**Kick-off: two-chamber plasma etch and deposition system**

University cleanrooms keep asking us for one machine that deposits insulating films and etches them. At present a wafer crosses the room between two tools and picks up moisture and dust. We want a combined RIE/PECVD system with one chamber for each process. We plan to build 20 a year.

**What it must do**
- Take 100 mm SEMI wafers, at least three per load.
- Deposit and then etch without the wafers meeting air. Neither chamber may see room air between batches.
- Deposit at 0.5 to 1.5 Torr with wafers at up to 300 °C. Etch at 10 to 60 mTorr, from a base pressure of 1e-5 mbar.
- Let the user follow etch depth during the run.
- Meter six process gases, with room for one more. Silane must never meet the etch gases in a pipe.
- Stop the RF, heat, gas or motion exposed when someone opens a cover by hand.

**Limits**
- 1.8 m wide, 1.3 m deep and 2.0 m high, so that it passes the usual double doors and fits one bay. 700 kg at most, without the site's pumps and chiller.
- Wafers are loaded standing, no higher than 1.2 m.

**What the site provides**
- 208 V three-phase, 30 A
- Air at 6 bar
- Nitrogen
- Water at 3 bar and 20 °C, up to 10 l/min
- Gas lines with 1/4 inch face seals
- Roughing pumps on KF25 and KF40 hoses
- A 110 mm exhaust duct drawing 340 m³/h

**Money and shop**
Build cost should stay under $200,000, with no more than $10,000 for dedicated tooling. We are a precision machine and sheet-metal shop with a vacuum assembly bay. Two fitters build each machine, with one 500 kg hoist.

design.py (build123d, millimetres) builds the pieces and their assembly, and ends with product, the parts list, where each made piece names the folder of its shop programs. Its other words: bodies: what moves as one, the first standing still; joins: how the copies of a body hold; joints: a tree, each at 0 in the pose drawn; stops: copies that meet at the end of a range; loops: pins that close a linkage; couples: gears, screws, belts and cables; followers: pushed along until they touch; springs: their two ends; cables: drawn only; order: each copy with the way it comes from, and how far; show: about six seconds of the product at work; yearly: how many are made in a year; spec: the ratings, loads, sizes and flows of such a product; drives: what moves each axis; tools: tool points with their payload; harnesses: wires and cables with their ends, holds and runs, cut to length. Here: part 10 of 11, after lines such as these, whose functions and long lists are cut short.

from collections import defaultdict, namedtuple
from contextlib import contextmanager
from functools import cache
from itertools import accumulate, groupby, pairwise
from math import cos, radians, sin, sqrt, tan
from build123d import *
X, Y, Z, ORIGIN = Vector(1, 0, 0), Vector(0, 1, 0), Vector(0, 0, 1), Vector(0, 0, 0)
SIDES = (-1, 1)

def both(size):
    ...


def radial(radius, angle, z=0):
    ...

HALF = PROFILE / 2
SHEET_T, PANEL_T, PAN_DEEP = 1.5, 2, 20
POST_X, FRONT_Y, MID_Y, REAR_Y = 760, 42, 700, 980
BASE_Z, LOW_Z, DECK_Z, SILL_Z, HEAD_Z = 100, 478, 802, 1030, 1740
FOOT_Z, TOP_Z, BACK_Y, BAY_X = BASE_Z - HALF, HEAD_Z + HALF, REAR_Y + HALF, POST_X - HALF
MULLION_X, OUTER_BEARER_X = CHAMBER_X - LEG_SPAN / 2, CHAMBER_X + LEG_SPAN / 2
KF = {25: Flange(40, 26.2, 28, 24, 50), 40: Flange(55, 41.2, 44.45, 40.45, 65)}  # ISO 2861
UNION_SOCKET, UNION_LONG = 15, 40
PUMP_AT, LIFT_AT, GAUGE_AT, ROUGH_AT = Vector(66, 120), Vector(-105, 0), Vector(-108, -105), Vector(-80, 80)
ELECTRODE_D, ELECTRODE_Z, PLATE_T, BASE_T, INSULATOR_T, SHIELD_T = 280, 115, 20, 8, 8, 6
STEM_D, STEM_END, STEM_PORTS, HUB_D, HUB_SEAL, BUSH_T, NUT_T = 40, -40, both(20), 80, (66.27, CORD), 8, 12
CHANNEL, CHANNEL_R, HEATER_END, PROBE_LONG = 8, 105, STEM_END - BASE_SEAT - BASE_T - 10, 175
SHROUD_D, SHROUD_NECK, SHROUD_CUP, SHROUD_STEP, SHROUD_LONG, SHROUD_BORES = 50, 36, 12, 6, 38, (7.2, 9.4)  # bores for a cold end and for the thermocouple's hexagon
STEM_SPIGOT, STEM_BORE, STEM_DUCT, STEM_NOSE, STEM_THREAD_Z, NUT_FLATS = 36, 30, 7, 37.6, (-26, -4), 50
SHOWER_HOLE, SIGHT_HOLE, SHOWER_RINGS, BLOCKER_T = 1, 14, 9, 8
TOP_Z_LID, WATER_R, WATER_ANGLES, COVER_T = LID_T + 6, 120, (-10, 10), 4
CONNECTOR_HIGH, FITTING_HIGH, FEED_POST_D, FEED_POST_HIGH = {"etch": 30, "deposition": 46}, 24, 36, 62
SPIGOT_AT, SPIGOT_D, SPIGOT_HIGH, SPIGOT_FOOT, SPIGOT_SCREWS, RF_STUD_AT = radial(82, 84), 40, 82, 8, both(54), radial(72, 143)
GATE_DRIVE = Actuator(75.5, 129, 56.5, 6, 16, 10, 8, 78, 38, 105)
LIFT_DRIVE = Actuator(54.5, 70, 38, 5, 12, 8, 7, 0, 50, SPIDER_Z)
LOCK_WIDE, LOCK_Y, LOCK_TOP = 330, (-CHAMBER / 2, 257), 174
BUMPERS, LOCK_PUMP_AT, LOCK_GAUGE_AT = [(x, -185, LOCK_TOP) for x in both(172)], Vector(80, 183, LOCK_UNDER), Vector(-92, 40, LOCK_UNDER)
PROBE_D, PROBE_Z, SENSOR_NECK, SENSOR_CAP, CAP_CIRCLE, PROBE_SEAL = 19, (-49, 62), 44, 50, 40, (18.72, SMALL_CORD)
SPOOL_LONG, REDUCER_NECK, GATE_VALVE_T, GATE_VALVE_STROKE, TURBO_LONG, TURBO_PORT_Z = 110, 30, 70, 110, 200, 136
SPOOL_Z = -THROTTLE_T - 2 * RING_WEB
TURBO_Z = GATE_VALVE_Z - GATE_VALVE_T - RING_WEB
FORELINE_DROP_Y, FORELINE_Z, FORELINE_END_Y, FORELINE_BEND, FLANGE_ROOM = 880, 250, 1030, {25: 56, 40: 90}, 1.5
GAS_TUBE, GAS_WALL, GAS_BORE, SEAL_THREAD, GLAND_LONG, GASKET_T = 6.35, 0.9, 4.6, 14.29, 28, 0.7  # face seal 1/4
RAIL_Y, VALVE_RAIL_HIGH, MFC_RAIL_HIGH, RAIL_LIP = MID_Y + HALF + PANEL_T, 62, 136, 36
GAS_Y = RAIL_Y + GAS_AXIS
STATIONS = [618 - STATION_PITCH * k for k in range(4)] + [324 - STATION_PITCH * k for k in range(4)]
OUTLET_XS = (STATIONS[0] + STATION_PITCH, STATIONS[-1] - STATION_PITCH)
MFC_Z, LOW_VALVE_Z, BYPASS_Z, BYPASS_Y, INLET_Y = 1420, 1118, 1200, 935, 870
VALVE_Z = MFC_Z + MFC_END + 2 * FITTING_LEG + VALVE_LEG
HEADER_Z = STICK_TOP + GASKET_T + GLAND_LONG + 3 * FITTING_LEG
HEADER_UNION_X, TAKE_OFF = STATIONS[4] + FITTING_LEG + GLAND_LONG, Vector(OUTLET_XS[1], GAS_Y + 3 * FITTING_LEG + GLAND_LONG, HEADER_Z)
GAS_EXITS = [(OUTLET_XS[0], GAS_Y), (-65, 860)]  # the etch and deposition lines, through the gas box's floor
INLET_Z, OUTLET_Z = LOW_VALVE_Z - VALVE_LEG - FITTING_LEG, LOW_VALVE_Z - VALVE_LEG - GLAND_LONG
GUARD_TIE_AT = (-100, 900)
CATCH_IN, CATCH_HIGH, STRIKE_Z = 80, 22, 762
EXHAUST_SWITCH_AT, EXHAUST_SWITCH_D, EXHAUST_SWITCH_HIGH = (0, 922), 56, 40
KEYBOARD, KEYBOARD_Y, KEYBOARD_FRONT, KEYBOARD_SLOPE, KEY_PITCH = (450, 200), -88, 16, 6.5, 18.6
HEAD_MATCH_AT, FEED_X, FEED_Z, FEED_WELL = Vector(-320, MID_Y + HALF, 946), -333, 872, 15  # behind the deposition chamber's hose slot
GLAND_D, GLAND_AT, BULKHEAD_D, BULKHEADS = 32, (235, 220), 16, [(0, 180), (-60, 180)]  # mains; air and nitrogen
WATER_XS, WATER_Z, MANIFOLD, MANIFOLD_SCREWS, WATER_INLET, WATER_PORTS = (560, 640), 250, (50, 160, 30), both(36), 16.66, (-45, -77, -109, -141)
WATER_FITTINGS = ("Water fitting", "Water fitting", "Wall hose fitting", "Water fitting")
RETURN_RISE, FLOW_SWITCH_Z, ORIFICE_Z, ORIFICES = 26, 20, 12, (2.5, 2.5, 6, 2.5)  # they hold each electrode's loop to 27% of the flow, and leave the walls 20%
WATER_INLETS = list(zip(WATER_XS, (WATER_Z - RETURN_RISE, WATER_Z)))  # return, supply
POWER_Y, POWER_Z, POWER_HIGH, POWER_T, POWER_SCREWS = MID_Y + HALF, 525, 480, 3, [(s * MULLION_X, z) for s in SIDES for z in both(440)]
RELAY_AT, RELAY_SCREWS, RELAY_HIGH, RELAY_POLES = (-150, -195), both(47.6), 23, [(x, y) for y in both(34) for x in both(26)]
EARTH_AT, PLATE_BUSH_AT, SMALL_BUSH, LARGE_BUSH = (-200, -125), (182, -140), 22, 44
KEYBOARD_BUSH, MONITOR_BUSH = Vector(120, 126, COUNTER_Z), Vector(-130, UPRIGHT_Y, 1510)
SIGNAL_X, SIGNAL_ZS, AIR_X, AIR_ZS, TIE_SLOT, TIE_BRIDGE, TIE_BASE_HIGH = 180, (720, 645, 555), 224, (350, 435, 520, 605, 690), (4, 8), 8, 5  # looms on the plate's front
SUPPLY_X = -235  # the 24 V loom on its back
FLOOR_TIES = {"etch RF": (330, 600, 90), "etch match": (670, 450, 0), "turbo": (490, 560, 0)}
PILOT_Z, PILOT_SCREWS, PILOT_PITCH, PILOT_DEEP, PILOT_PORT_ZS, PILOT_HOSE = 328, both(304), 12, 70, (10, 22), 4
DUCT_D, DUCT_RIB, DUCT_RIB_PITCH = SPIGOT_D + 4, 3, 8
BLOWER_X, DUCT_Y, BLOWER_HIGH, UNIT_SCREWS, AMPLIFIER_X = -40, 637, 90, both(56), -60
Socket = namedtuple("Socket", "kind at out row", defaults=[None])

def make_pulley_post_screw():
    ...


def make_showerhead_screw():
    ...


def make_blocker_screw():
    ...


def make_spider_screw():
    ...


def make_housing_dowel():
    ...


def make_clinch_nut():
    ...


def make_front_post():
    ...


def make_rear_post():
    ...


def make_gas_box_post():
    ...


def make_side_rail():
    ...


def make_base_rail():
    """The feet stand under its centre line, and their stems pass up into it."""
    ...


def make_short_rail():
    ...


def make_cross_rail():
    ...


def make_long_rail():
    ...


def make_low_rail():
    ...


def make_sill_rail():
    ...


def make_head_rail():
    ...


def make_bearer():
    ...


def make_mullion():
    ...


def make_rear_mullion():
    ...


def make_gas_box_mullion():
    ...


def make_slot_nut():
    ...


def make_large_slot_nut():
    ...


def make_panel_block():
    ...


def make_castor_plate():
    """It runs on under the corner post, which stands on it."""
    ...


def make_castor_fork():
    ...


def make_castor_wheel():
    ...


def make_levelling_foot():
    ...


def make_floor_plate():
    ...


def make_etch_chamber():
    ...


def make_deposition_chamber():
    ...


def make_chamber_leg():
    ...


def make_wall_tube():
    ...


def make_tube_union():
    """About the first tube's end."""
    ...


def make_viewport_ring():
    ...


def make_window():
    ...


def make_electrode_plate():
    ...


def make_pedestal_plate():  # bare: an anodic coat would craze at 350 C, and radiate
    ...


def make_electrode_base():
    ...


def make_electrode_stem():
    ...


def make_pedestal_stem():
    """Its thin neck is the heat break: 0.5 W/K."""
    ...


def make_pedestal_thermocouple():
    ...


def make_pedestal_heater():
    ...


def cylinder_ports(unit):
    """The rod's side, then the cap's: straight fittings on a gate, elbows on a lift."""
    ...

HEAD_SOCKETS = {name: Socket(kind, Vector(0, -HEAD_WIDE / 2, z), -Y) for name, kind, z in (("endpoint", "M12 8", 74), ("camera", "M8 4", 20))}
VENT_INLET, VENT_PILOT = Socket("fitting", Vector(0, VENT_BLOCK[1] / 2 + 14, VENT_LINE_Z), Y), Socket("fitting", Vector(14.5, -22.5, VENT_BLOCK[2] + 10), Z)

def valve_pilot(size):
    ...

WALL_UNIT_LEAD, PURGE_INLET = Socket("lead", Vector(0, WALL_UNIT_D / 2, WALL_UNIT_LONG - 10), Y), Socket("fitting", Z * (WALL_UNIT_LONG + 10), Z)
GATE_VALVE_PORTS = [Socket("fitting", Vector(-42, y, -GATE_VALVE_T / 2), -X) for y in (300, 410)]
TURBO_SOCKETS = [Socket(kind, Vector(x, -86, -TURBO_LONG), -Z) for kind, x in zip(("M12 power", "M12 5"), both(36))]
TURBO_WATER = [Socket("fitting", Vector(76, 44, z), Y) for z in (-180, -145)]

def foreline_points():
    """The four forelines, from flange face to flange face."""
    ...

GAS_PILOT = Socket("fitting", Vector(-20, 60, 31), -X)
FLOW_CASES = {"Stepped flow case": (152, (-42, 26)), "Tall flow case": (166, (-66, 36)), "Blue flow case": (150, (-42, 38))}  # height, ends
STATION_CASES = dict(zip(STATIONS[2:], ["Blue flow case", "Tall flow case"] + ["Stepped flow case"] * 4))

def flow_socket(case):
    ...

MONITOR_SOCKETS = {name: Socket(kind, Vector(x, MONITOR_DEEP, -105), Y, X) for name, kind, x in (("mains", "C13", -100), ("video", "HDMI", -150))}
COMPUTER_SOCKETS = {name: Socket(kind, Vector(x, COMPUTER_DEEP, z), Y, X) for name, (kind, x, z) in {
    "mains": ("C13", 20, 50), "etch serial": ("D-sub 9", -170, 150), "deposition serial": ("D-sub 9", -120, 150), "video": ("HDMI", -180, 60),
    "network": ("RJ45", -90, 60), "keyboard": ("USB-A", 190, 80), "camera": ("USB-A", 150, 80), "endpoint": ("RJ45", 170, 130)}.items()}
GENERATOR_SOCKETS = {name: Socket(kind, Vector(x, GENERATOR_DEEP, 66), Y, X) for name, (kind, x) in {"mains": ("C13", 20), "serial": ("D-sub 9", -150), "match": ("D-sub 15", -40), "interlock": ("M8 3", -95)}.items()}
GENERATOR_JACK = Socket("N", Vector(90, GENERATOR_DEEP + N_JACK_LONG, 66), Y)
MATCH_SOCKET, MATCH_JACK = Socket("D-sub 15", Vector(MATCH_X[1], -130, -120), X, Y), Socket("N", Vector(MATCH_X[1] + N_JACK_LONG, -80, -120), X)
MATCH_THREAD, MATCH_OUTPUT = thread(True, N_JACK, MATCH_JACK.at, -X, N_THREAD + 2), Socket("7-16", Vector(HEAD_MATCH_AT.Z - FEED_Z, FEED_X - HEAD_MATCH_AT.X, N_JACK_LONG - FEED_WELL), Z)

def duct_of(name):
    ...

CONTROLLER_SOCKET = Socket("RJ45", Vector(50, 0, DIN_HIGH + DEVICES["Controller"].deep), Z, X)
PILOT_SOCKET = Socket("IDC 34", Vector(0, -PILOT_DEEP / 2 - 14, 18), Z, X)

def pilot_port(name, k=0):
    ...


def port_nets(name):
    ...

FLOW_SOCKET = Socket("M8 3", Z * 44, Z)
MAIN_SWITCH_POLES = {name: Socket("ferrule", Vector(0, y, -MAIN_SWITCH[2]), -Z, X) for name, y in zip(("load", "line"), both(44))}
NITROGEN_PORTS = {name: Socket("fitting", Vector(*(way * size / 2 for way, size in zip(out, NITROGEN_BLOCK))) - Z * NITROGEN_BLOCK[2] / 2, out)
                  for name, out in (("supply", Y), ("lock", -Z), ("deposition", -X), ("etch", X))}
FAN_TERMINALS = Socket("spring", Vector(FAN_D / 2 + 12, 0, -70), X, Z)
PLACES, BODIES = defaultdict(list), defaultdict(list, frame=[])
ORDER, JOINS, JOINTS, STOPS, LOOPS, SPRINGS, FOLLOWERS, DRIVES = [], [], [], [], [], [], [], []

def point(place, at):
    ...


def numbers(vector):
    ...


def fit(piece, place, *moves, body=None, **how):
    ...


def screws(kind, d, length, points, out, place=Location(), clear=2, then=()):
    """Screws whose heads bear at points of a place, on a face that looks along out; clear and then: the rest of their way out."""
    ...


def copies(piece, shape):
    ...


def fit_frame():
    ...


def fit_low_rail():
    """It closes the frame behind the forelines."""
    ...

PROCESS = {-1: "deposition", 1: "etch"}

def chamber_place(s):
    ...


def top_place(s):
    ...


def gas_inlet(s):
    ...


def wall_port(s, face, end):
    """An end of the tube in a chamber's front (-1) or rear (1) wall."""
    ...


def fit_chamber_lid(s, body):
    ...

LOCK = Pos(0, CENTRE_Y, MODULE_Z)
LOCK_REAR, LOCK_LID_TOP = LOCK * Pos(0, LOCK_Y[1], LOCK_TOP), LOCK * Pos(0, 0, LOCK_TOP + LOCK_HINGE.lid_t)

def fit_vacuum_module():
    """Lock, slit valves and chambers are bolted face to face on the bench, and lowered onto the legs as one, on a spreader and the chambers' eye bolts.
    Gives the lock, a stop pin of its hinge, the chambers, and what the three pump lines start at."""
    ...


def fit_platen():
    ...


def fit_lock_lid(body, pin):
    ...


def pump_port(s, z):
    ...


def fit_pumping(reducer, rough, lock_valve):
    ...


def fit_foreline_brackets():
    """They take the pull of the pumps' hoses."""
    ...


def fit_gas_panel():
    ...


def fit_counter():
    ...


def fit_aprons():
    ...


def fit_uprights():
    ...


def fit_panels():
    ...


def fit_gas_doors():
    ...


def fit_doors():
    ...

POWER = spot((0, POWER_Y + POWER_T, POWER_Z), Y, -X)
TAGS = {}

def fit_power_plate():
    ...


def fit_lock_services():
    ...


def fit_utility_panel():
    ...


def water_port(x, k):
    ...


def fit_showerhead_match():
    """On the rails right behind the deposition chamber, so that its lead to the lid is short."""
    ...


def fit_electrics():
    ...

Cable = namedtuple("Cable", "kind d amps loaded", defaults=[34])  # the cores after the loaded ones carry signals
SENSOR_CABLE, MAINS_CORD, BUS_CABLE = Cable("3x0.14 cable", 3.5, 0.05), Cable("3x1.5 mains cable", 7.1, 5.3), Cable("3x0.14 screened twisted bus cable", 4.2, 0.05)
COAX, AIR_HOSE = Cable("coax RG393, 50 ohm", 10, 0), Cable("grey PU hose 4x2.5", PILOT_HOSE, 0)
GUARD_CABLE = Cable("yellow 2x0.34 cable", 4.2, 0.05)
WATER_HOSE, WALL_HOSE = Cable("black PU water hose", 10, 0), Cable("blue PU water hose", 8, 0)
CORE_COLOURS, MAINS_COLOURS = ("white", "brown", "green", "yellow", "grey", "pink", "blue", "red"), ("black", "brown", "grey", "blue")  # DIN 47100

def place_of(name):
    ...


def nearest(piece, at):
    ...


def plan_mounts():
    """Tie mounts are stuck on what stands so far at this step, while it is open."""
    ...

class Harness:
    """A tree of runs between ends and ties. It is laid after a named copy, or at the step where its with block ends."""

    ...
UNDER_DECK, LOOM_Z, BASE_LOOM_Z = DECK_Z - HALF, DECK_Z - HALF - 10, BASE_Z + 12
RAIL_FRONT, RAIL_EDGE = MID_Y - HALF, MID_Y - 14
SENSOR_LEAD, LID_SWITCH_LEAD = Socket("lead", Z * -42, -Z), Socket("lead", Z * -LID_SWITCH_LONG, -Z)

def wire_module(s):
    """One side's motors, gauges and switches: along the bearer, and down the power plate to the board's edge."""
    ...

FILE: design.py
def wire_gas_box():
    with Harness("Flow controllers") as h:
        forks = [h.hold(f"fork {k + 1}", (x, 850 - 25 * k, 1290 - 40 * k), X) for k, x in enumerate((STATIONS[4], STATIONS[6], OUTLET_XS[1]))]
        ties = [h.on_frame(f"rail {x}", (x, RAIL_EDGE, UNDER_DECK), -Z, X, mount=True) for x in (-105, 5)]
        h.lay(*forks, (0, 790, 1195), (-50, 730, 1100), h.tie("valve rail", "Valve rail-2", (-95, RAIL_Y, 1100), Y, X), (-140, 730, 1100), (-170, 775, 1085), (-170, 775, 960),
              (-180, 668, 860), (-180, 668, 768), *ties, cover="white ties")
        for k, (x, case) in enumerate(STATION_CASES.items()):
            name, fork, behind = h.port(f"gas {STATIONS.index(x) + 1}"), forks[k // 2], GAS_Y + FLOW_CASES[case][0] + 70
            h.lay(ties[h.at[name].X > 60], (None, RAIL_EDGE + 6, 768), name)
            h.unit(name, nearest(case, (x, GAS_Y, MFC_Z)), flow_socket(case), (None, behind, None), (None, behind, 1335), (x + 12.5, 890, 1320), (h.at[fork].X + 45, None, None), fork)
    with Harness("Gas pilots") as h:
        on_lip = lambda k, z, xs: [h.tie(f"lip {z:.0f} {x}", f"Valve rail-{k}", (x, RAIL_Y - 7, z + VALVE_RAIL_HIGH / 2), Z, X) for x in xs]
        upper, lower = on_lip(1, VALVE_Z, (384, 290, 156, 26)), on_lip(2, LOW_VALVE_Z, (560, 450, 384, 290, 156, 26, -86))
        h.lay(*upper, (-30, 716, 1604), (-55, 750, 1596), (-50, 745, 1530), (0, 728, 1480), h.on_controller_rail(0), (0, 728, 1330), (0, 724, 1168), lower[-1], cover="ties")
        h.lay(*lower, (-150, 715, 1162), (-195, 775, 1150), (-195, 775, 1000), (-298, 736, 870), h.on_deck_rail(-298, 1), (-298, 737, 760), (-262, 737, 680),
              h.on_plate("plate top", -262, 640), h.on_plate("plate foot", -262, 345), cover="ties")
        for k, place in enumerate(PLACES["Gas valve"]):
            name, at = f"gas valve {k + 1}", point(place, GAS_PILOT.at)
            tie = next(tie for tie in (upper if at.Z > MFC_Z else lower) if h.at[tie].X < at.X - 60)
            way = [(at.X - 22, at.Y, at.Z)] if at.Y < 800 else [(at.X + 25, at.Y, at.Z), (at.X + 15, 830, 1185)]
            h.lay(h.plug(name, f"Gas valve-{k + 1}", GAS_PILOT), *way, (way[-1][0] + 6, RAIL_Y - 8, h.at[tie].Z + 18), tie)
            pilot_hose(h, name, 0, name, "plate foot")


def pilot_hose(h, station, k, unit, tie, hose=AIR_HOSE):
    """From a port of the manifold down, across and up to the first tie."""
    port = h.plug(f"{station} {'AB'[k]}", "Pilot manifold-1", pilot_port(station, k))
    low = 262 - round(abs(h.at[tie].X - h.at[port].X) / 4)  # the loops lie one inside another
    h.lay(port, (None, None, low), (None, None, low), tie)
    h.cable(hose, port, unit)


def pipe_air(s):
    """One side's cylinders; on the left the deposition pump valve, on the right the lock's valves."""
    process, x, here = PROCESS[s], s * AIR_X, chamber_place(s).position
    with Harness(process.title() + " pilots") as h:
        foot, low, middle, *top = [h.tie(f"plate {z}", "Power plate-1", (x, POWER_Y, z), -Y, Z) for z in (AIR_ZS if s > 0 else AIR_ZS[:3])]
        h.lay(foot, low, middle, *top, cover="ties")
        for part, unit in (("Gate", GATE_DRIVE), ("Lift", LIFT_DRIVE)):
            for k, port in enumerate(cylinder_ports(unit)):
                name = h.plug(f"{part.lower()} {('rod', 'cap')[k]}", nearest(part + " cylinder", here), port)
                h.lay(middle, *([(x, 680, h.at[name].Z)] if unit.out else [(x, 680, 640), (s * 275, 420, 650), (None, None, 670)]), name)
                pilot_hose(h, f"{process} {part.lower()}", k if unit.out else 1 - k, name, foot)  # port A opens a gate or raises a lift
        if s < 0:
            h.lay(middle, (x, 670, 600), (-440, 620, 640), on_foreline(h, "Deposition foreline", 40, 500, X), (-460, 340, 600), (-460, 240, 455), (-495, 228, 455), h.plug("valve", "KF40 valve-1", valve_pilot(40)))
            pilot_hose(h, "deposition pump", 0, "valve", foot)
            return
        h.lay(middle, (200, 680, 640), (90, 540, 670), h.plug("valve", nearest("KF25 valve", point(LOCK, LOCK_PUMP_AT)), valve_pilot(25)))
        pilot_hose(h, "lock pump", 0, "valve", foot)
        lid = [h.on_mount(f"lid {y}", "Lock lid-1", (100, y, LOCK_LID_TOP.position.Z), Z, Y, "lock lid") for y in (540, 340)]
        rail = h.on_deck_rail(110)
        h.lay(top[-1], (205, 700, 735), (125, 672, 750), rail, h.on_sill(100), (100, 645, 1085), *lid)
        cover = h.hold("switch", point(place_of("Atmosphere switch-1"), (21, 17, 19 + PILOT_HOSE / 2)), Y, by="tape", on="Atmosphere switch-1")
        h.lay(lid[-1], (105, 305, 1084), (166, 225, 1142), cover, (156, 154, 1152), h.plug("vent valve", "Vent valve-1", VENT_PILOT))
        pilot_hose(h, "vent", 0, "vent valve", foot, AIR_HOSE._replace(kind="white PU hose 4x2.5"))
        h.lay(rail, (110, 674, 745), (None, None, 725), h.port("atmosphere"))
        h.unit("atmosphere", "Atmosphere switch-1", Socket("lead", Vector(41, 24, 2), Y), (None, 240, None), (100, 300, 1082), lid[1])


def on_foreline(h, name, size, y, out):
    """A tie on its upper straight."""
    start = foreline_points()[name][0]
    return h.tie(f"foreline {y}", name + "-1", Vector(start.X, y, start.Z) + out * KF[size].tube / 2, out, Y)


def on_downpipe(h, z, out, name="Lock foreline", size=25):
    """A tie on its upright straight."""
    return h.tie(f"downpipe {z}", name + "-1", Vector(foreline_points()[name][0].X, FORELINE_DROP_Y, z) + out * KF[size].tube / 2, out, Z)


def pipe_services():
    with Harness("Pump pilots") as h:
        mullion, beside = h.on_frame("mullion", (MULLION_X, RAIL_FRONT, 230), -Y, X), [(MULLION_X + x, RAIL_FRONT - 10, 230) for x in both(70)]
        front, rear = (on_foreline(h, "Etch foreline", 25, y, -X) for y in (665, 780))
        h.lay(mullion, beside[1], (330, 690, 270), (335, 730, 480), front, cover="ties")
        h.lay(mullion, beside[1], (330, 680, 270), (335, 715, 485), rear, cover="ties")
        valves = {"roughing": (point(chamber_place(1), ROUGH_AT), [(315, 600, 520), (315, 470, 580), (350, 430, 620)]),
                  "backing": (pump_port(1, TURBO_Z).position, [(312, 600, 508), (305, 340, 508), (320, 300, 508), (350, 305, 508)])}
        hoses = [(name, 0, front, way, h.plug(name, nearest("KF25 valve", at), valve_pilot(25))) for name, (at, way) in valves.items()]
        hoses += [("gate valve", k, rear, [(338, 830, 540), (400, None, 670)], h.plug(f"gate valve {k + 1}", "Gate valve body-1", port)) for k, port in enumerate(GATE_VALVE_PORTS)]
        for station, k, tie, way, unit in hoses:
            port = h.plug(f"{station} {'AB'[k]}", "Pilot manifold-1", pilot_port(station, k))
            h.lay(tie, *way, unit)
            h.lay(port, (h.at[port].X + 6, None, 235), beside[0], mullion)
            h.cable(AIR_HOSE, port, unit)
    inlet = Socket("fitting", Z * -15, -Z)
    with Harness("Air supply") as h:
        h.lay(h.plug("bulkhead", "Bulkhead union-1", inlet), (40, 720, 195), h.plug("manifold", "Pilot manifold-1", pilot_port("air", 1)))
        h.cable(Cable("blue PU hose 8x6", 8, 0), "bulkhead", "manifold")
    outlet, hose = lambda h, name: h.plug("block", "Nitrogen block-1", NITROGEN_PORTS[name]), Cable("grey corrugated stainless hose", 8, 0)
    with Harness("Nitrogen") as h:
        h.lay(outlet(h, "supply"), (None, 820, None), (50, 875, 850), on_downpipe(h, 720, -X), on_downpipe(h, 360, -X), (30, 880, 230), (-50, 915, 185), h.plug("bulkhead", "Bulkhead union-2", inlet))
        h.cable(hose, "bulkhead", "block")
    with Harness("Lock vent") as h:
        lid = h.on_mount("lid", "Lock lid-1", (150, 470, LOCK_LID_TOP.position.Z), Z, Y, "lock lid")
        h.lay(h.plug("valve", "Vent valve-1", VENT_INLET), lid, (160, 570, 1092), (170, 640, 1085), h.on_sill(170), (170, 690, 925), (None, None, 925), outlet(h, "lock"))
        h.cable(hose, "block", "valve")
    for s, process in PROCESS.items():
        with Harness(process.title() + " purge") as h:
            sill = h.on_frame("sill", (s * 290, MID_Y + 8, SILL_Z - HALF), -Z, X, mount=True)
            h.lay(outlet(h, process), sill, (s * 400, MID_Y + 8, 985), (None, 690, None), h.plug("valve", nearest("Purge valve", chamber_place(s).position), PURGE_INLET))
            h.cable(Cable("white PFA hose 4x2.5", PILOT_HOSE, 0), "block", "valve")


def pipe_gas():
    """From the deposition header's take-off and the etch header's outlet valve to the lids."""
    gland, (x, y) = GASKET_T + GLAND_LONG, GAS_EXITS[1]
    with Harness("Deposition gas") as h:
        rail = h.on_frame("rail", (-150, MID_Y, DECK_Z + HALF), Z, X, mount=True)
        h.lay(h.fitting("lid", "Female gland", gas_inlet(-1) + Z * gland, Z), (None, None, 1290), (-385, 480, 1320), (-319, DUCT_Y, 1140), (-319, DUCT_Y, 880), (-215, MID_Y, 830), rail)
        h.lay(rail, (x, MID_Y, 830), (x, y, 880), h.hold("floor", (x, y, SILL_Z + HALF), Z, by=nearest("Gas entry grommet", Vector(x, y, SILL_Z))))
        h.lay("floor", (x, y, 1560), (x, 880, HEADER_Z + 4), (TAKE_OFF.X, 885, HEADER_Z), h.fitting("outlet", "Female gland", TAKE_OFF + Y * gland, Y))
        h.cable(Cable("grey corrugated stainless hose", 9, 0), "outlet", "lid")
    with Harness("Etch gas") as h:
        h.lay(h.fitting("lid", "Female gland", gas_inlet(1) + Z * gland, Z), (None, None, 1260), (340, 500, 1255), (245, 610, 1175), (205, 640, 1110), (205, 640, 900), (300, 745, 880), (None, None, 900),
              h.fitting("outlet", "Female gland", Vector(*GAS_EXITS[0], OUTLET_Z - gland), -Z))
        h.cable(Cable("black jacketed corrugated stainless hose", 11, 0), "outlet", "lid")


def pipe_water():
    """Four loops between the two manifolds: the top electrodes, the etch electrode, and the turbo and the wall tubes in series."""
    manifold = lambda h, k, n, **more: h.fitting(f"{('return', 'supply')[k]} {n + 1}", WATER_FITTINGS[n], water_port(WATER_XS[k], n) + Z * FITTING_HIGH, Z, **more)
    lid = lambda h, s, k: h.fitting(f"lid {k + 1}", "Water fitting", point(top_place(s), radial(WATER_R, WATER_ANGLES[k], FITTING_HIGH)), Z)
    union = lambda h, name, *wall: h.fitting(name, "Tube union", wall_port(*wall) + Z * (UNION_SOCKET - UNION_LONG), -Z)
    with Harness("Deposition water") as h:
        rail, low = h.on_deck_rail(-358), h.on_frame("low rail", (200, REAR_Y - HALF, LOW_Z), -Y, X, mount=True)
        h.lay(rail, (None, None, 720), (-340, 800, 680), (-150, 944, LOW_Z), low, cover="ties")
        for k in range(len(WATER_XS)):
            start, stop = lid(h, -1, k), manifold(h, k, 0)
            h.lay(start, (None, None, 1240), (-418 + 6 * k, 290, 1322), (-378 + 10 * k, 420, 1342), (-364 + 12 * k, DUCT_Y, 1140), (-364 + 12 * k, DUCT_Y, 920), rail)
            h.lay(low, (None, 935, LOW_Z), stop)
            h.cable(Cable("white PU water hose", 10, 0), start, stop)
        h.lay(union(h, "wall", -1, 1, 1), (None, None, 720), (-325, 780, 640), (-150, 930, LOW_Z), low)
        h.lay(low, (None, None, LOW_Z), manifold(h, 0, 2))
        h.cable(WALL_HOSE, "wall", "return 3")
    with Harness("Etch lid water") as h:
        sill = h.on_sill(191)
        for k in range(len(WATER_XS)):
            start, stop = lid(h, 1, k), manifold(h, k, 1)
            h.lay(start, (None, None, 1235), (470 - 20 * k, 480, 1297 - 14 * k), (340, 540, 1276 - 16 * k), (205 + 12 * k, 625, 1184 - 8 * k), (None, 645, 1105), sill)
            h.lay(sill, (None, None, 930), (220 + 15 * k, 780, 850), (450, 915, 620), (None, None, 450), stop)
            h.cable(WATER_HOSE, start, stop)
    for k, x in enumerate(WATER_XS):
        with Harness(f"Electrode water {k + 1}", after="RF generator-2") as h:  # the matching network is threaded over these hoses
            stem = h.fitting("stem", "Water fitting", point(chamber_place(1), (STEM_PORTS[k], 0, STEM_END - FITTING_HIGH)), -Z)
            port = manifold(h, k, 3, after=ORDER[-1]["put"][-1])
            h.lay(stem, (None, None, 330), (x, 600, 280), (x, 760, 390), (None, None, 390), port)
            h.cable(WATER_HOSE, stem, port)
    with Harness("Turbo water") as h:
        h.lay(h.plug("turbo", "Turbo case-1", TURBO_WATER[0]), (None, 620, None), (640, 780, 440), (None, None, 420), manifold(h, 1, 2))
        h.cable(WALL_HOSE, "supply 3", "turbo")
    with Harness("Wall supply") as h:
        h.lay(union(h, "wall", 1, 1, 1), (None, None, 750), (640, 580, 720), (640, 620, 580), (None, 600, None), h.plug("turbo", "Turbo case-1", TURBO_WATER[1]))
        h.cable(WALL_HOSE, "turbo", "wall")
    for name, start, way, stop in (("Etch wall link", (1, 1, -1), [(None, None, 720), (290, 400, 590), (300, 170, 640), (None, None, 740)], (1, -1, -1)),
                                   ("Wall crossing", (1, -1, 1), [(None, None, 790), (520, 120, 680), (300, 110, 650), (-290, 120, 670), (None, None, 770)], (-1, -1, 1)),
                                   ("Deposition wall link", (-1, -1, -1), [(None, None, 740), (-630, 350, 680), (None, None, 740)], (-1, 1, -1))):
        with Harness(name) as h:
            ends = union(h, "first", *start), union(h, "second", *stop)
            h.lay(ends[0], *way, ends[1])
            h.cable(WALL_HOSE, *ends)


def wire_lock():
    with Harness("Lock sensors") as h:
        rail = h.on_deck_rail(-88)
        for name in ("lock lid", "wafer"):
            h.lay(rail, (None, 674, 745), (None, None, 720), h.port(name))
        h.unit("lock lid", nearest("Lid switch", LOCK_REAR.position), LID_SWITCH_LEAD, (None, None, 945), (-128, 665, 920), (-88, 676, 860), rail)
        h.unit("wafer", "Fibre amplifier-1", Socket("lead", Vector(-37, 0, 6), -X), (-115, None, None), (-115, 674, 900), (-88, 676, 860), rail)
    with Harness("Blower") as h:
        h.unit("blower", "Cooling blower-1", Socket("lead", Vector(26, DUCT_Y - MID_Y, -34), -Z), (None, None, 755), (None, None, 720), h.port("blower"))
    with Harness("Fibre") as h:
        h.lay(h.plug("probe", "Wafer sensor-1", Socket("lead", Z * (PROBE_Z[1] + 22), Z)), (-20, 375, 1195), (-45, 430, 1190), (10, 590, 1135), (45, 645, 1075), (25, 672, 1032),
              h.plug("amplifier", "Fibre amplifier-1", Socket("spring", Vector(37, 0, 6), X)), dressed=False)
        h.cable(Cable("plastic fibre", 2.2, 0), "probe", "amplifier")

def wire_rf():
    for k, process in enumerate(("etch", "deposition")):
        generator, match = f"RF generator-{k + 1}", ("Matching network-1", "Showerhead match-1")[k]
        with Harness(process.title() + " RF") as h:
            x, y = FLOOR_TIES["etch match"][0], FLOOR_TIES["etch RF"][1]
            ties = [h.on_frame("mullion", (-MULLION_X, RAIL_FRONT, 517), -Y, X, mount=True)] if k else [h.on_floor("etch RF"), (x, y, 134), h.on_floor("etch match")]
            h.lay(*ties, cover="ties")
            for cable, start, stop in ((COAX, h.coax_plug("output", generator, GENERATOR_JACK), h.coax_plug("input", match, MATCH_JACK)),
                                       (Cable("match control cable, screened", 5.8, 1), h.plug("control", generator, GENERATOR_SOCKETS["match"]), h.plug("motors", match, MATCH_SOCKET))):
                if k:
                    h.lay(start, (None, 650, None), (-180, 665, None), ties[0])
                    h.lay(ties[0], (h.at[stop].X, None, None), (None, None, 560), stop)
                else:
                    h.lay(start, (None, y, None), (h.at[start].X, y, 136), ties[0])
                    h.lay(ties[-1], (x, h.at[stop].Y, 136), (x, None, None), stop)
                h.cable(cable, start, stop)
        with Harness(process.title() + " serial") as h:
            h.lay(h.plug("generator", generator, GENERATOR_SOCKETS["serial"]), (None, 585 + 15 * k, None), (None, 585 + 15 * k, None), h.plug("computer", "Computer-1", COMPUTER_SOCKETS[process + " serial"]))
            h.cable(Cable("serial data cable, screened", 5, 0.05), "generator", "computer")
        with Harness(process.title() + " RF interlock") as h:
            s = -SIDES[k]
            switch, plug = h.plug("switch", nearest("Vacuum switch", chamber_place(s).position), WALL_UNIT_LEAD), h.plug("generator", generator, GENERATOR_SOCKETS["interlock"])
            ties = [h.on_frame(f"mullion {z}", (s * (MULLION_X + HALF), MID_Y - 8, z), X * s, Z, mount=True) for z in (720, 620)]
            h.lay(switch, (None, None, 860), (s * 300, 640, 810), (s * 295, 660, 760), *ties, (None, None, 590), (s * 292, 630, 580), (None, 560, 580), (None, 560, None), plug)
            h.cable(Cable("2x0.25 screened cable", 4.2, 0.02), switch, plug, [f"{process.upper()}_VACUUM_{n}" for n in (1, 2)])
    with Harness("Showerhead feed") as h:  # behind the match: up to 13 A, in PTFE cable whose screen is clamped all round at both ends
        h.lay(h.coax_plug("match", "Showerhead match-1", MATCH_OUTPUT, then=[Y * -40, Z * -250, Y * -700]), (FEED_X, 636, FEED_Z), (FEED_X, 594, 914), (FEED_X, 594, 1000), (FEED_X, DUCT_Y, 1130), (-355, 560, 1300), (-385, 450, 1330),
              h.coax_plug("feed", "RF feed post-1", Socket("7-16", Z * FEED_POST_HIGH, Z), "deposition lid"))
        h.cable(COAX, "match", "feed")


def wire_computer():
    socket = lambda h, name: h.plug(name, "Computer-1", COMPUTER_SOCKETS[name])
    with Harness("Endpoint and keyboard") as h:
        top, foot = (h.on_frame(f"mullion {z}", (MULLION_X, RAIL_FRONT, z), -Y, Z, mount=True) for z in (600, 380))
        h.lay(h.on_sill(218), (218, 668, 960), (165, 665, 880), (165, 665, 750), (MULLION_X, 668, 670), top, foot, cover="ties")
        for name, cable in (("endpoint", Cable("white endpoint cable", 8, 0.5)), ("camera", Cable("white USB cable", 4, 0.5))):
            h.lay(h.plug(name + " head", "Endpoint head-1", HEAD_SOCKETS[name]), (335, 415, 1238 + HEAD_SOCKETS[name].at.Z / 4), (250, 540, 1175), (220, 640, 1100), "sill", dressed=False)
            h.lay(foot, (MULLION_X, 668, h.at[socket(h, name)].Z), (None, 610, None), name)
            h.cable(cable, name + " head", name)
        bearer = [h.on_frame(f"bearer {y}", (MULLION_X - HALF, y, DECK_Z + 12), -X, Y) for y in (220, 400, 550)]
        h.lay(h.plug("keys", "Keyboard case-1", Socket("lead", Vector(40, KEYBOARD[1], 22), Y)), (None, 132, None), (120, 126, 975), (120, 126, 814), (240, 170, 814), *bearer,
                (240, 590, 814), (225, 600, 700), (MULLION_X, 668, 660), top)
        h.lay(foot, (MULLION_X, 668, h.at[socket(h, "keyboard")].Z), (None, 610, None), "keyboard")
        h.cable(Cable("USB cable", 3.5, 0.1), "keys", "keyboard")
    with Harness("Monitor and service socket") as h:
        rail, (x, _, z) = h.on_controller_rail(MONITOR_BUSH.X), MONITOR_BUSH
        top, middle, foot = (on_downpipe(h, z, -Y) for z in (680, 560, 440))
        h.lay(rail, (x, 733, 1320), (-180, 830, 1120), (-180, 830, 960), (70, 855, 750), top, middle, foot, cover="ties")
        for name, plug in MONITOR_SOCKETS.items():
            h.lay(h.plug("monitor " + name, "Monitor case-1", plug), (None, 560, None), (x, 620, z), (x, 738, z), rail)
        h.lay(h.plug("socket", "Service socket-1", Socket("screw", Vector(43, -24, 30), X)), (-185, None, None), (-185, 876, 950), (70, 858, 750), top)
        for name, unit, amps, nets in (("X1 monitor", "monitor mains", 0.2, ["L3C", "L1C", "PE"]), ("X1 socket", "socket", 5, ["L3C", "N", "PE"])):
            h.lay(foot, (None, 860, 385), (None, None, 385), h.poles(name))
            h.cable(MAINS_CORD._replace(amps=amps), name, unit, nets)
        h.lay(foot, (None, 858, 330), (None, 780, None), socket(h, "video"))
        h.cable(Cable("HDMI cable", 5.5, 0.1), "video", "monitor video")
    with Harness("Network") as h:
        h.lay(h.plug("controller", TAGS["A1"], CONTROLLER_SOCKET), (None, 870, None), (None, 870, 128), h.on_frame("base", (-90, MID_Y, BASE_Z + HALF), Z, Y), (None, 630, None), (None, 580, None), socket(h, "network"))
        h.cable(Cable("Cat6", 5.5, 0.05), "controller", "network")


def in_ducts(h, start, stop, high):
    """Between two groups of poles, high over the plate: along their duct, or round the ducts' right ends."""
    y, (first, last) = POWER_Y + high, (POWER_Z + duct_of(name) for name in (start, stop))
    a, b = (h.at[h.poles(name)] for name in (start, stop))
    around = [(235, y, first), (235, y, last)] if first != last else []
    way = [(a.X, y, first), *around, (b.X, y, last)] if around or (a.Z > first) == (b.Z > last) or abs(a.X - b.X) > 30 else [(a.X, a.Y, (a.Z + first) / 2), (b.X, b.Y, (b.Z + 2 * last) / 3)]
    h.lay(start, *way, stop, **({"in": TAGS[duct_of(start)]} if abs(a.X - b.X) > 70 and not around else {}))


def wire_cabinet():
    earth = lambda h, name, out: h.end(name, TAGS["PE"], "ring M6", point(POWER, (*EARTH_AT, 5.2)), out, row=numbers(Y))
    with Harness("Mains inlet") as h:
        x, z = GLAND_AT
        h.end("site", None, "open", (x, BACK_Y + 60, z), -Y)
        h.hold("gland", (x, BACK_Y + 10, z), Y, by="Mains gland-1")
        h.lay("site", "gland", h.end("jacket", None, "strip", (x, 930, z), -Y))
        h.cable(Cable("5x6 mains cable", 18, 18), "site", "jacket", ["L1IN", "L2IN", "L3IN", "N", "PE"])
        load, line = (h.plug(name, "Main switch-1", poles, pitch=15) for name, poles in MAIN_SWITCH_POLES.items())
        low, high = h.hold("low fork", (x, 790, h.at[load].Z), Y), h.hold("high fork", (x, 737, 525), Z)
        h.lay("jacket", (x, 880, z), (x, 880, None), line)
        h.lay("jacket", (x, 835, z), (x, 835, None), low, cover="sleeve")
        h.lay(load, low, (x, 731, h.at[load].Z), h.on_bridge("mains"), high, cover="sleeve")
        for name in ("Q0 in", "X1 neutral"):
            h.lay(high, (x, 740, POWER_Z + duct_of(name)), (None, None, POWER_Z + duct_of(name)), h.poles(name), cover="sleeve")
        h.lay(high, (x, 737, 555), (-EARTH_AT[0], 745, 555), (None, 745, 455), (None, 730, 440), earth(h, "stud", Z))
        for k in (1, 2, 3):
            h.wire(f"L{k}IN", f"jacket.{k}", f"line.{k}", 6, MAINS_COLOURS[k - 1], 18)
            h.wire(f"L{k}", f"load.{k}", f"Q0 in.{k}", 6, MAINS_COLOURS[k - 1], 18)
        for net, start, stop in (("N", "jacket.4", "X1 neutral.1"), ("PE", "jacket.5", "stud.1")):
            h.wire(net, start, stop, 6, "blue", 18)
    with Harness("Earth") as h:
        h.lay(earth(h, "stud", -X), (172, 745, 400), (190, 785, 430), (190, 785, 545), (190, 790, 578), (None, None, 578), h.poles("X1 earth"))
        h.wire("PE", "stud.1", "X1 earth.1", 6, None, 0)
    with Harness("Frame earth") as h:
        h.lay(earth(h, "stud", -Z), (None, 745, 340), (None, 750, 140), h.lug("frame", "frame PE", Y, 2))
        h.wire("PE", "stud.1", "frame.1", 6, None, 0)
    with Harness("Panel earth") as h:
        h.lay(h.lug("frame", "frame PE", -X), (145, 705, 128), (140, 800, 135), (150, 960, 200), (None, 985, 200), h.lug("panel", "panel PE", Z))
        h.wire("PE", "frame.1", "panel.1", 6, None, 0)
    with Harness("Cabinet fan") as h:
        h.lay(h.poles("X1 fan"), (None, None, 410), (20, 820, 390), (-30, 930, 300), h.plug("fan", "Cabinet fan-1", FAN_TERMINALS, pitch=7.5))
        h.cable(Cable("2x1.5 mains cable", 6.6, 0.3), "X1 fan", "fan", ["L3C", "L1C"])
    with Harness("Branches") as h:
        for k, phases in enumerate(((1, 2), (2, 3), (3, 1))):
            in_ducts(h, "Q0 out", f"Q{k + 1} in", 45 - 10 * k)
            for pole, phase in enumerate(phases, 1):
                h.wire(f"L{phase}S", f"Q0 out.{phase}", f"Q{k + 1} in.{pole}", 6, "black", 11)
    for start, stop, high, mm2, amps, *nets in (
            ("Q1 out", "K1 in", 42, 2.5, 10.6, "L1A", "L2A"), ("Q2 out", "K2 in", 34, 2.5, 9.6, "L2B", "L3B"), ("Q3 out", "X1 control", 26, 2.5, 9.2, "L3C", "L1C"),
            ("K1 out", "X1 RF", 48, 2.5, 10.6, "L1RF", "L2RF"), ("K2 out", "X1 heat", 40, 2.5, 9.6, "L2H", "L3H"), ("X1 supply", "G1 in", 36, 1.5, 2.5, "L3C", "L1C", "PE"),
            ("G1 out", "F1 in", 52, 4, 18, "+24V0", "GND"), ("F1 controller", "A1 supply", 42, 0.5, 0.5, "+24VC", "GND"), ("F1 relay", "K3 supply", 49, 0.5, 0.5, "+24VK", "GND"),
            ("A1 demand", "K3 demand", 46, 0.5, 0.2, "RF_ASK", "HEAT_ASK"), ("K3 RF", "K1 coil", 54, 0.5, 0.2, "RF_COIL", "GND"), ("K3 heater", "K2 coil", 49, 0.5, 0.2, "HEAT_COIL", "GND")):
        with Harness(f"{start} to {stop}") as h:
            in_ducts(h, start, stop, high)
            for pole, net in enumerate(nets, 1):
                h.wire(net, f"{start}.{pole}", f"{stop}.{pole}", mm2, "black" if net[0] == "L" else "white" if net == "GND" else "blue", amps)
    with Harness("Rack cords") as h:
        tie = h.on_plate("plate", 90, 320)
        for name, on, plug, amps, nets in (("etch", "RF generator-1", GENERATOR_SOCKETS, 5.3, ["L1RF", "L2RF"]), ("deposition", "RF generator-2", GENERATOR_SOCKETS, 5.3, ["L1RF", "L2RF"]),
                                           ("computer", "Computer-1", COMPUTER_SOCKETS, 1.2, ["L3C", "L1C"])):
            h.lay(h.poles("X1 " + name), (None, None, 420), (None, 736, 365), tie, (None, 736, 190), *([(50, 610, 190)] if name != "computer" else []), (None, 600, None), h.plug(name, on, plug["mains"]))
            h.cable(MAINS_CORD._replace(amps=amps), "X1 " + name, name, [*nets, "PE"])
    bush = point(POWER, PLATE_BUSH_AT)
    with Harness("24 V") as h:
        top, middle, foot, tail = (h.on_bridge("supply " + name) for name in ("top", "middle", "foot", "tail"))
        low = h.hold("fork", (-80, 732, 330), Z)
        base = [h.on_frame(f"base {x}", (x, POWER_Y, BASE_LOOM_Z), Y, X) for x in (-150, 150, 330)]
        h.lay(top, middle, foot, tail, (SUPPLY_X, 728, BASE_LOOM_Z), *base, (420, 727, BASE_LOOM_Z), (490, 727, 160), (490, 620, 134), h.on_floor("turbo"), cover="ties")
        for name in ("F1 board", "K3 drives", "F1 turbo"):
            h.lay(h.poles(name), (None, None, 750), (None, 745, 750), top)
        h.lay(foot, (None, 735, 415), (bush.X, 765, bush.Z + 4), (bush.X, 695, bush.Z + 4), (None, 700, bush.Z + 4), h.port("supply", fitted_in_place=True))
        for pin, (start, mm2, amps) in enumerate((("F1 board.1", 1.5, 8), ("F1 board.2", 1.5, 8), ("K3 drives.1", 1.5, 4.5), ("K3 drives.2", 1.5, 4.5)), 1):
            h.wire(port_nets("supply")[pin - 1], start, f"supply.{pin}", mm2, "white" if pin == 2 else "blue", amps)
        loops = range(1, len(WATER_PORTS) + 1)
        for name in ("A1 turbo", *(f"A1 water {k}" for k in loops)):
            h.lay(h.poles(name), (None, None, 400), (None, 732, 360), low)
        h.lay(low, (-80, 728, BASE_LOOM_Z), base[1])
        for name, plug in zip(("turbo supply", "turbo bus"), TURBO_SOCKETS):
            h.lay("turbo", (None, None, 134), h.plug(name, "Turbo case-1", plug), cover="sleeve")
        h.lay(base[2], (400, 727, BASE_LOOM_Z), (425, 790, 230), h.hold("water fork", (425, 820, WATER_INLETS[0][1] + FLOW_SWITCH_Z), Y), cover="ties")
        for k in loops:
            h.lay("water fork", (425, None, None), h.plug(f"flow switch {k}", f"Flow switch-{k}", FLOW_SOCKET))
            h.cable(SENSOR_CABLE, f"A1 water {k}", f"flow switch {k}", ["+24VC", f"WATER{k}", "GND"])
        for pole, (net, colour) in enumerate((("+24VT", "blue"), ("GND", "white")), 1):
            h.wire(net, f"F1 turbo.{pole}", f"turbo supply.{pole}", 1.5, colour, 7.5)
        h.wire("+24VS", "K3 drives.2", "turbo supply.3", 1.5, "blue", 0.02)  # the pump's run permit
        h.cable(BUS_CABLE, "A1 turbo", "turbo bus", ["TURBO_A", "TURBO_B", "GND"])
    with Harness("Bus") as h:
        h.lay(h.poles("A1 bus"), (None, None, bush.Z - 4), (bush.X, 763, bush.Z - 4), (bush.X, 680, bush.Z - 4), (None, 680, bush.Z - 12), h.port("bus"))
        h.cable(BUS_CABLE, "A1 bus", "bus", port_nets("bus"))
    with Harness("Pilot ribbon") as h:
        h.lay(h.port("pilots", exit=numbers(-Z)), h.plug("manifold", "Pilot manifold-1", PILOT_SOCKET, exit=numbers(Z)))
        h.cable(Cable("ribbon 34-way", 1, 0.25), "pilots", "manifold", port_nets("pilots"))


def wire_heater():
    relay = lambda h, name, *poles: h.plug(name, "Heater relay-1", Socket("ferrule", sum((Vector(*RELAY_POLES[k], RELAY_HIGH) for k in poles), ORIGIN) / len(poles), Z, X), pitch=2 * RELAY_POLES[1][0])
    with Harness("Heater") as h:
        pipe_ties = [on_foreline(h, "Deposition foreline", 40, y, Z) for y in (470, 740)]
        base = [h.on_frame(f"base {x}", (x, MID_Y + 12, BASE_Z + HALF), Z, X) for x in (-170, 80)]
        down = [on_downpipe(h, z, X, "Deposition foreline", 40) for z in (530, 380)]
        h.lay(*pipe_ties, (None, 775, 680), (-470, 805, 672), (-470, 875, 590), *down, (-468, 875, 340), (-300, 745, 290), (-275, 724, 250),
              h.on_frame("mullion", (-MULLION_X - 12, POWER_Y, 200), Y, Z), (-275, 724, 150), (-230, 724, 140), (-200, 712, 124), *base, cover="sleeve")
        for k, x in enumerate(STEM_PORTS):
            h.lay(h.plug(f"cold end {k + 1}", "Pedestal heater-1", Socket("screw", Vector(x, 0, HEATER_END), -Z)), (None, None, 745), (-500, 420, 679), pipe_ties[0])
        h.lay(base[1], (120, 712, 124), (None, 780, 200), (None, 780, None), relay(h, "relay", 2))
        h.lay(base[1], (120, 712, 124), (124, 790, 200), (None, 790, 400), (None, None, 425), h.poles("X1 heater"))
        h.lay(h.lug("chamber", "chamber PE", Y), (None, 455, 865), (-500, 430, 780), (-500, 420, 679), pipe_ties[0])
        h.wire("PE", "X1 heater.2", "chamber.1", 2.5, None, 0)
        h.wire("HEAT", "relay.1", "cold end 1.1", 1.5, "silicone black", 9.6)
        h.wire("L3H", "X1 heater.1", "cold end 2.1", 1.5, "silicone brown", 9.6)
    with Harness("Heater relay feed") as h:
        h.lay(h.poles("X1 relay"), (None, None, 420), (None, 775, 385), (None, 775, None), relay(h, "relay", 3))
        h.wire("L2H", "X1 relay.1", "relay.1", 1.5, "black", 9.6)
    with Harness("Heater relay drive") as h:
        h.lay(h.poles("A1 relay"), (None, None, 390), (60, 785, 313), (None, 785, None), relay(h, "relay", 0, 1))
        for pole, (net, colour) in enumerate((("HEAT_PULSE", "blue"), ("GND", "white")), 1):
            h.wire(net, f"A1 relay.{pole}", f"relay.{pole}", 0.5, colour, 0.02)
    with Harness("Thermocouple") as h:
        pipe_ties = [on_foreline(h, "Deposition foreline", 40, y, -X) for y in (440, 710)]
        down = [on_downpipe(h, z, -Y, "Deposition foreline", 40) for z in (510, 400)]
        h.lay(h.plug("probe", "Pedestal thermocouple-1", Socket("lead", Z * -PROBE_LONG, -Z)), (None, None, 730), (-524, 370, 690), (-524, 405, 653), *pipe_ties,
              (-527, 750, 653), (-527, 775, 600), (-500, 850, 575), *down, (-500, 850, 355), (-300, 760, 310), (-251, 724, 262),
              h.on_frame("mullion", (-MULLION_X + 12, POWER_Y, 220), Y, Z), (-251, 724, 185), (-200, 724, 185), (None, 763, 185), h.poles("A1 thermocouple"))
        h.cable(Cable("green 2x0.25 twisted thermocouple cable, type K", 3.8, 0.01), "probe", "A1 thermocouple", ["TC_PLUS", "TC_MINUS"])
    stem_end = Location(point(chamber_place(-1), Z * STEM_END))
    fit("Terminal shroud", stem_end, Z * -200, Y * -400)  # the three leads are led through it before they are connected
    screws("Set", 4, 6, [(0, STEM_NOSE / 2 + 6, SHROUD_CUP / 2)], Y, stem_end, then=[Z * -200, Y * -430])


def wire_guards():
    """Both channels run through the stop button, the five doors, both chamber lids and the exhaust switch. Start works only if both contactors have dropped."""
    with Harness("Safety chain") as h:
        x = HALF - MULLION_X
        rail = h.on_frame("rail", (x + 10, MID_Y, DECK_Z + HALF), Z, Y)
        bearer = [h.on_frame(f"bearer {y}", (x, y, DECK_Z + 12), X, Y) for y in (600, 400, 210)]
        front = [h.on_frame(f"front {x}", (x, FRONT_Y + HALF, DECK_Z), Y, X, mount=True) for x in (-60, 120, 450)]
        h.lay(h.poles("K3 guards"), (None, None, 750), (x + 10, 769, 750), h.hold("fork", (x + 10, 769, 795), Z), (x + 10, 769, 830), rail)
        left_fork, front_fork, gas_fork = h.hold("left fork", (x + 4, 635, 814), Y), h.hold("front fork", (155, 71, DECK_Z), X), h.hold("gas box fork", (-65, 900, 1059), X)
        h.lay(rail, (x + 10, 670, 830), left_fork, *bearer, (x + 3, 150, 814), (x + 15, 80, 775), (-130, 80, 775), (-95, 70, DECK_Z), *front[:2],
              front_fork, (185, 75, 775), (385, 75, 775), (420, 70, DECK_Z), front[2], cover="sleeve")
        lead, far = Socket("lead", Vector(0, 14, -CATCH_HIGH / 2), Y), [(515, 85, 775), (480, 70, DECK_Z), front[2]]
        for k, way in enumerate(([(x + 10, 110, 770), (x + 4, 170, 814), bearer[2]], [(170, 85, 780), front_fork], far)):
            h.lay(h.plug(f"door {k + 1}", f"Door catch-{k + 1}", lead), (None, 85, None), *way)
        for k, (name, drop) in enumerate((("stop", 722), ("start", 660))):
            h.lay(h.plug(name, f"Contact block-{k + 1}", Socket("ferrule", Z * -47, -Z, X), pitch=7), (None, 10, None), (drop, 90, 860), (drop, 90, 772), *far, cover="sleeve")
        floor = h.tie("gas box", "Gas box floor-1", (*GUARD_TIE_AT, SILL_Z + HALF + SHEET_T), Z, X)
        h.lay("fork", (None, None, 840), (-180, 900, 960), (-180, 900, 1072), (-130, 900, 1059), floor, gas_fork, cover="sleeve")
        for k, s in enumerate(SIDES):
            h.lay(h.plug(f"gas door {k + 1}", f"Door sensor-{k + 1}", Socket("lead", Z * -28, -Z)), (None, 940, None), (s * 40, 910, 1062), gas_fork)
        mullion = [h.on_frame(f"mullion {z}", (0, REAR_Y - HALF, z), -Y, Z, mount=z > 1500) for z in (1660, 1490, 1335, 1105)]
        h.lay(h.plug("exhaust", "Exhaust switch-1", Socket("lead", Z * -EXHAUST_SWITCH_HIGH, -Z)), (None, None, 1700), (None, None, 1690), *mullion, (None, None, 1075), (-20, 900, 1059), gas_fork, cover="sleeve")
        lids = [h.plug(process + " lid", nearest("Lid switch", chamber_place(s).position), LID_SWITCH_LEAD) for s, process in PROCESS.items()]
        h.lay(lids[0], (None, None, 915), (None, 615, 915), (x + 4, 650, 860), left_fork, cover="sleeve")
        right = [h.on_frame(f"right bearer {y}", (-x, y, DECK_Z - 12), -X, Y) for y in (490, 360, 230)]
        h.lay(lids[1], (None, None, 915), (None, 615, 915), (-x - 12, 615, 850), (-x - 12, 570, 790), *right, (-x - 3, 130, 790), (180, 90, 785), front_fork, cover="sleeve")
        for tag in ("K1", "K2"):
            h.lay(h.poles(tag + " mirror"), (None, None, 750), (x + 10, 769, 750), "fork")
        guards = ["stop", "door 3", "door 2", lids[1], "door 1", lids[0], "gas door 1", "gas door 2", "exhaust"]
        for k, (start, stop) in enumerate(pairwise(["K3 guards", *guards, "K3 guards"])):  # a core for each channel: in at pins 1 and 3, out at 2 and 4
            h.cable(GUARD_CABLE, start, stop, [f"GUARD{channel}{k}" for channel in (1, 2)], (2, 4) if k else (1, 3), (1, 3) if k < len(guards) else (2, 4))
        for net, start, stop in (("S33", "K3 guards.5", "start.1"), ("RESET1", "start.2", "K1 mirror.1"), ("RESET2", "K1 mirror.2", "K2 mirror.1"), ("S34", "K2 mirror.2", "K3 guards.6")):
            h.wire(net, start, stop, 1.5, "yellow", 0.05)


def fit_wiring():
    wire_cabinet()
    for s in SIDES:
        wire_module(s)
        pipe_air(s)
    wire_gas_box()
    pipe_services()
    pipe_gas()
    pipe_water()
    wire_lock()
    wire_heater()
    fit_showerhead_match()
    wire_rf()
    wire_computer()


def fit_machine():
    fit_frame()
    fit_gas_panel()
    fit_gas_doors()
    fit_power_plate()
    plan_mounts()
    fit_lock_services()
    lock, pin, bodies, outlets = fit_vacuum_module()
    fit_platen()
    fit_pumping(*outlets)
    fit_foreline_brackets()
    fit_low_rail()
    fit_counter()
    fit_lock_lid(lock, pin)
    plan_mounts()
    for s in SIDES:
        fit_chamber_lid(s, bodies[s])
    fit_electrics()
    fit_aprons()
    fit_uprights()
    fit_utility_panel()
    fit_wiring()
    fit_doors()
    wire_guards()
    fit_panels()


def cooling_duct():
    """From the deposition lid's spigot to the blower, whose outlet its rubber cuff grips."""
    points = [point(top_place(-1), SPIGOT_AT + Z * SPIGOT_HIGH), *map(Vector, ((-295, 440, 1274), (-186, 580, 1196), (-112, DUCT_Y, 1090), (BLOWER_X, DUCT_Y, DECK_Z + HALF + BLOWER_HIGH)))]
    ways = [Z, *((c - b).normalized() + (b - a).normalized() for a, b, c in zip(points, points[1:], points[2:])), -Z]
    arch = Edge.make_spline(points[:2], [way.normalized() for way in ways[:2]])
    side, steps, rib = Z.cross(points[1] - points[0]), 4 * round(arch.length / DUCT_RIB_PITCH), []
    for k in range(2, steps + 1):
        along = arch % (k / steps)
        out = side.cross(along).normalized().rotate(Axis(ORIGIN, along), 90 * k)
        rib.append(("deposition lid", arch @ (k / steps) + out * DUCT_D / 2, along.cross(out) * radians(180) * DUCT_D + along * DUCT_RIB_PITCH))
    hose = [*(("deposition lid", arch @ (k / 4), arch % (k / 4)) for k in range(5)), *(("frame", at, way) for at, way in zip(points[2:], ways[2:]))]
    return [{"d": d, "finish": "#1f3a4a plastic", "through": [[body, numbers(at), numbers(way.normalized())] for body, at, way in line]} for d, line in ((DUCT_D, hose), (DUCT_RIB, rib))]


def flow(medium, bar, inlet, outlet, bore, **valves):
    return {"of": medium, "bar": bar, "in": numbers(inlet), "out": numbers(outlet), "bore": bore, **valves}


def flows():
    """Water through the electrodes and a wall tube; gas through each showerhead to its pump; the slit valves."""
    lines = [flow("water", 3, *(point(chamber_place(1), (x, 0, STEM_END - FITTING_HIGH + 2)) for x in STEM_PORTS), 6),
             flow("water", 3, *(wall_port(1, -1, end) for end in SIDES), 4)]
    for s, process in PROCESS.items():
        inside = point(chamber_place(s), Z * (ELECTRODE_Z + 20))
        lines += [flow("water", 3, *(point(top_place(s), radial(WATER_R, angle, FITTING_HIGH - 2)) for angle in WATER_ANGLES), 6),
                  flow("gas", 0, gas_inlet(s) - Z * 2, pump_port(s, SPOOL_Z - SPOOL_LONG + 10).position, SHOWER_HOLE, open={f"{process} throttle": 90}),
                  flow("vacuum", 1, point(LOCK, Z * (LOCK_TOP - 32)), inside, 40, open={f"{process} gate": -GATE_DRIVE.out}, shut={f"{process} gate": 0})]
    return lines


if __name__ == "__main__":
    fit_machine()
    assembly = Compound(children=[
        *copies("Pulley post screw", make_pulley_post_screw()),  # Pulley post screw
        *copies("Showerhead screw", make_showerhead_screw()),  # Showerhead screw
        *copies("Blocker screw", make_blocker_screw()),  # Blocker screw
        *copies("Spider screw", make_spider_screw()),  # Spider screw
        *copies("Housing dowel", make_housing_dowel()),  # Housing dowel
        *copies("Clinch nut", make_clinch_nut()),  # Clinch nut
        *copies("Front post", make_front_post()),  # Front post
        *copies("Rear post", make_rear_post()),  # Rear post
        *copies("Gas box post", make_gas_box_post()),  # Gas box post
        *copies("Side rail", make_side_rail()),  # Side rail
        *copies("Base rail", make_base_rail()),  # Base rail
        *copies("Short rail", make_short_rail()),  # Short rail
        *copies("Cross rail", make_cross_rail()),  # Cross rail
        *copies("Long rail", make_long_rail()),  # Long rail
        *copies("Low rail", make_low_rail()),  # Low rail
        *copies("Sill rail", make_sill_rail()),  # Sill rail
        *copies("Head rail", make_head_rail()),  # Head rail
        *copies("Bearer", make_bearer()),  # Bearer
        *copies("Mullion", make_mullion()),  # Mullion
        *copies("Rear mullion", make_rear_mullion()),  # Rear mullion
        *copies("Gas box mullion", make_gas_box_mullion()),  # Gas box mullion
        *copies("Slot nut", make_slot_nut()),  # Slot nut
        *copies("Large slot nut", make_large_slot_nut()),  # Large slot nut
        *copies("Panel block", make_panel_block()),  # Panel block
        *copies("Castor plate", make_castor_plate()),  # Castor plate
        *copies("Castor fork", make_castor_fork()),  # Castor fork
        *copies("Castor wheel", make_castor_wheel()),  # Castor wheel
        *copies("Levelling foot", make_levelling_foot()),  # Levelling foot
        *copies("Floor plate", make_floor_plate()),  # Floor plate
        *copies("Etch chamber", make_etch_chamber()),  # Etch chamber
        *copies("Deposition chamber", make_deposition_chamber()),  # Deposition chamber
        *copies("Chamber leg", make_chamber_leg()),  # Chamber leg
        *copies("Wall tube", make_wall_tube()),  # Wall tube
        *copies("Tube union", make_tube_union()),  # Tube union
        *copies("Viewport ring", make_viewport_ring()),  # Viewport ring
        *copies("Window", make_window()),  # Window
        *copies("Electrode plate", make_electrode_plate()),  # Electrode plate
        *copies("Pedestal plate", make_pedestal_plate()),  # Pedestal plate
        *copies("Electrode base", make_electrode_base()),  # Electrode base
        *copies("Electrode stem", make_electrode_stem()),  # Electrode stem
        *copies("Pedestal stem", make_pedestal_stem()),  # Pedestal stem
        *copies("Pedestal thermocouple", make_pedestal_thermocouple()),  # Pedestal thermocouple
        *copies("Pedestal heater", make_pedestal_heater()),  # Pedestal heater
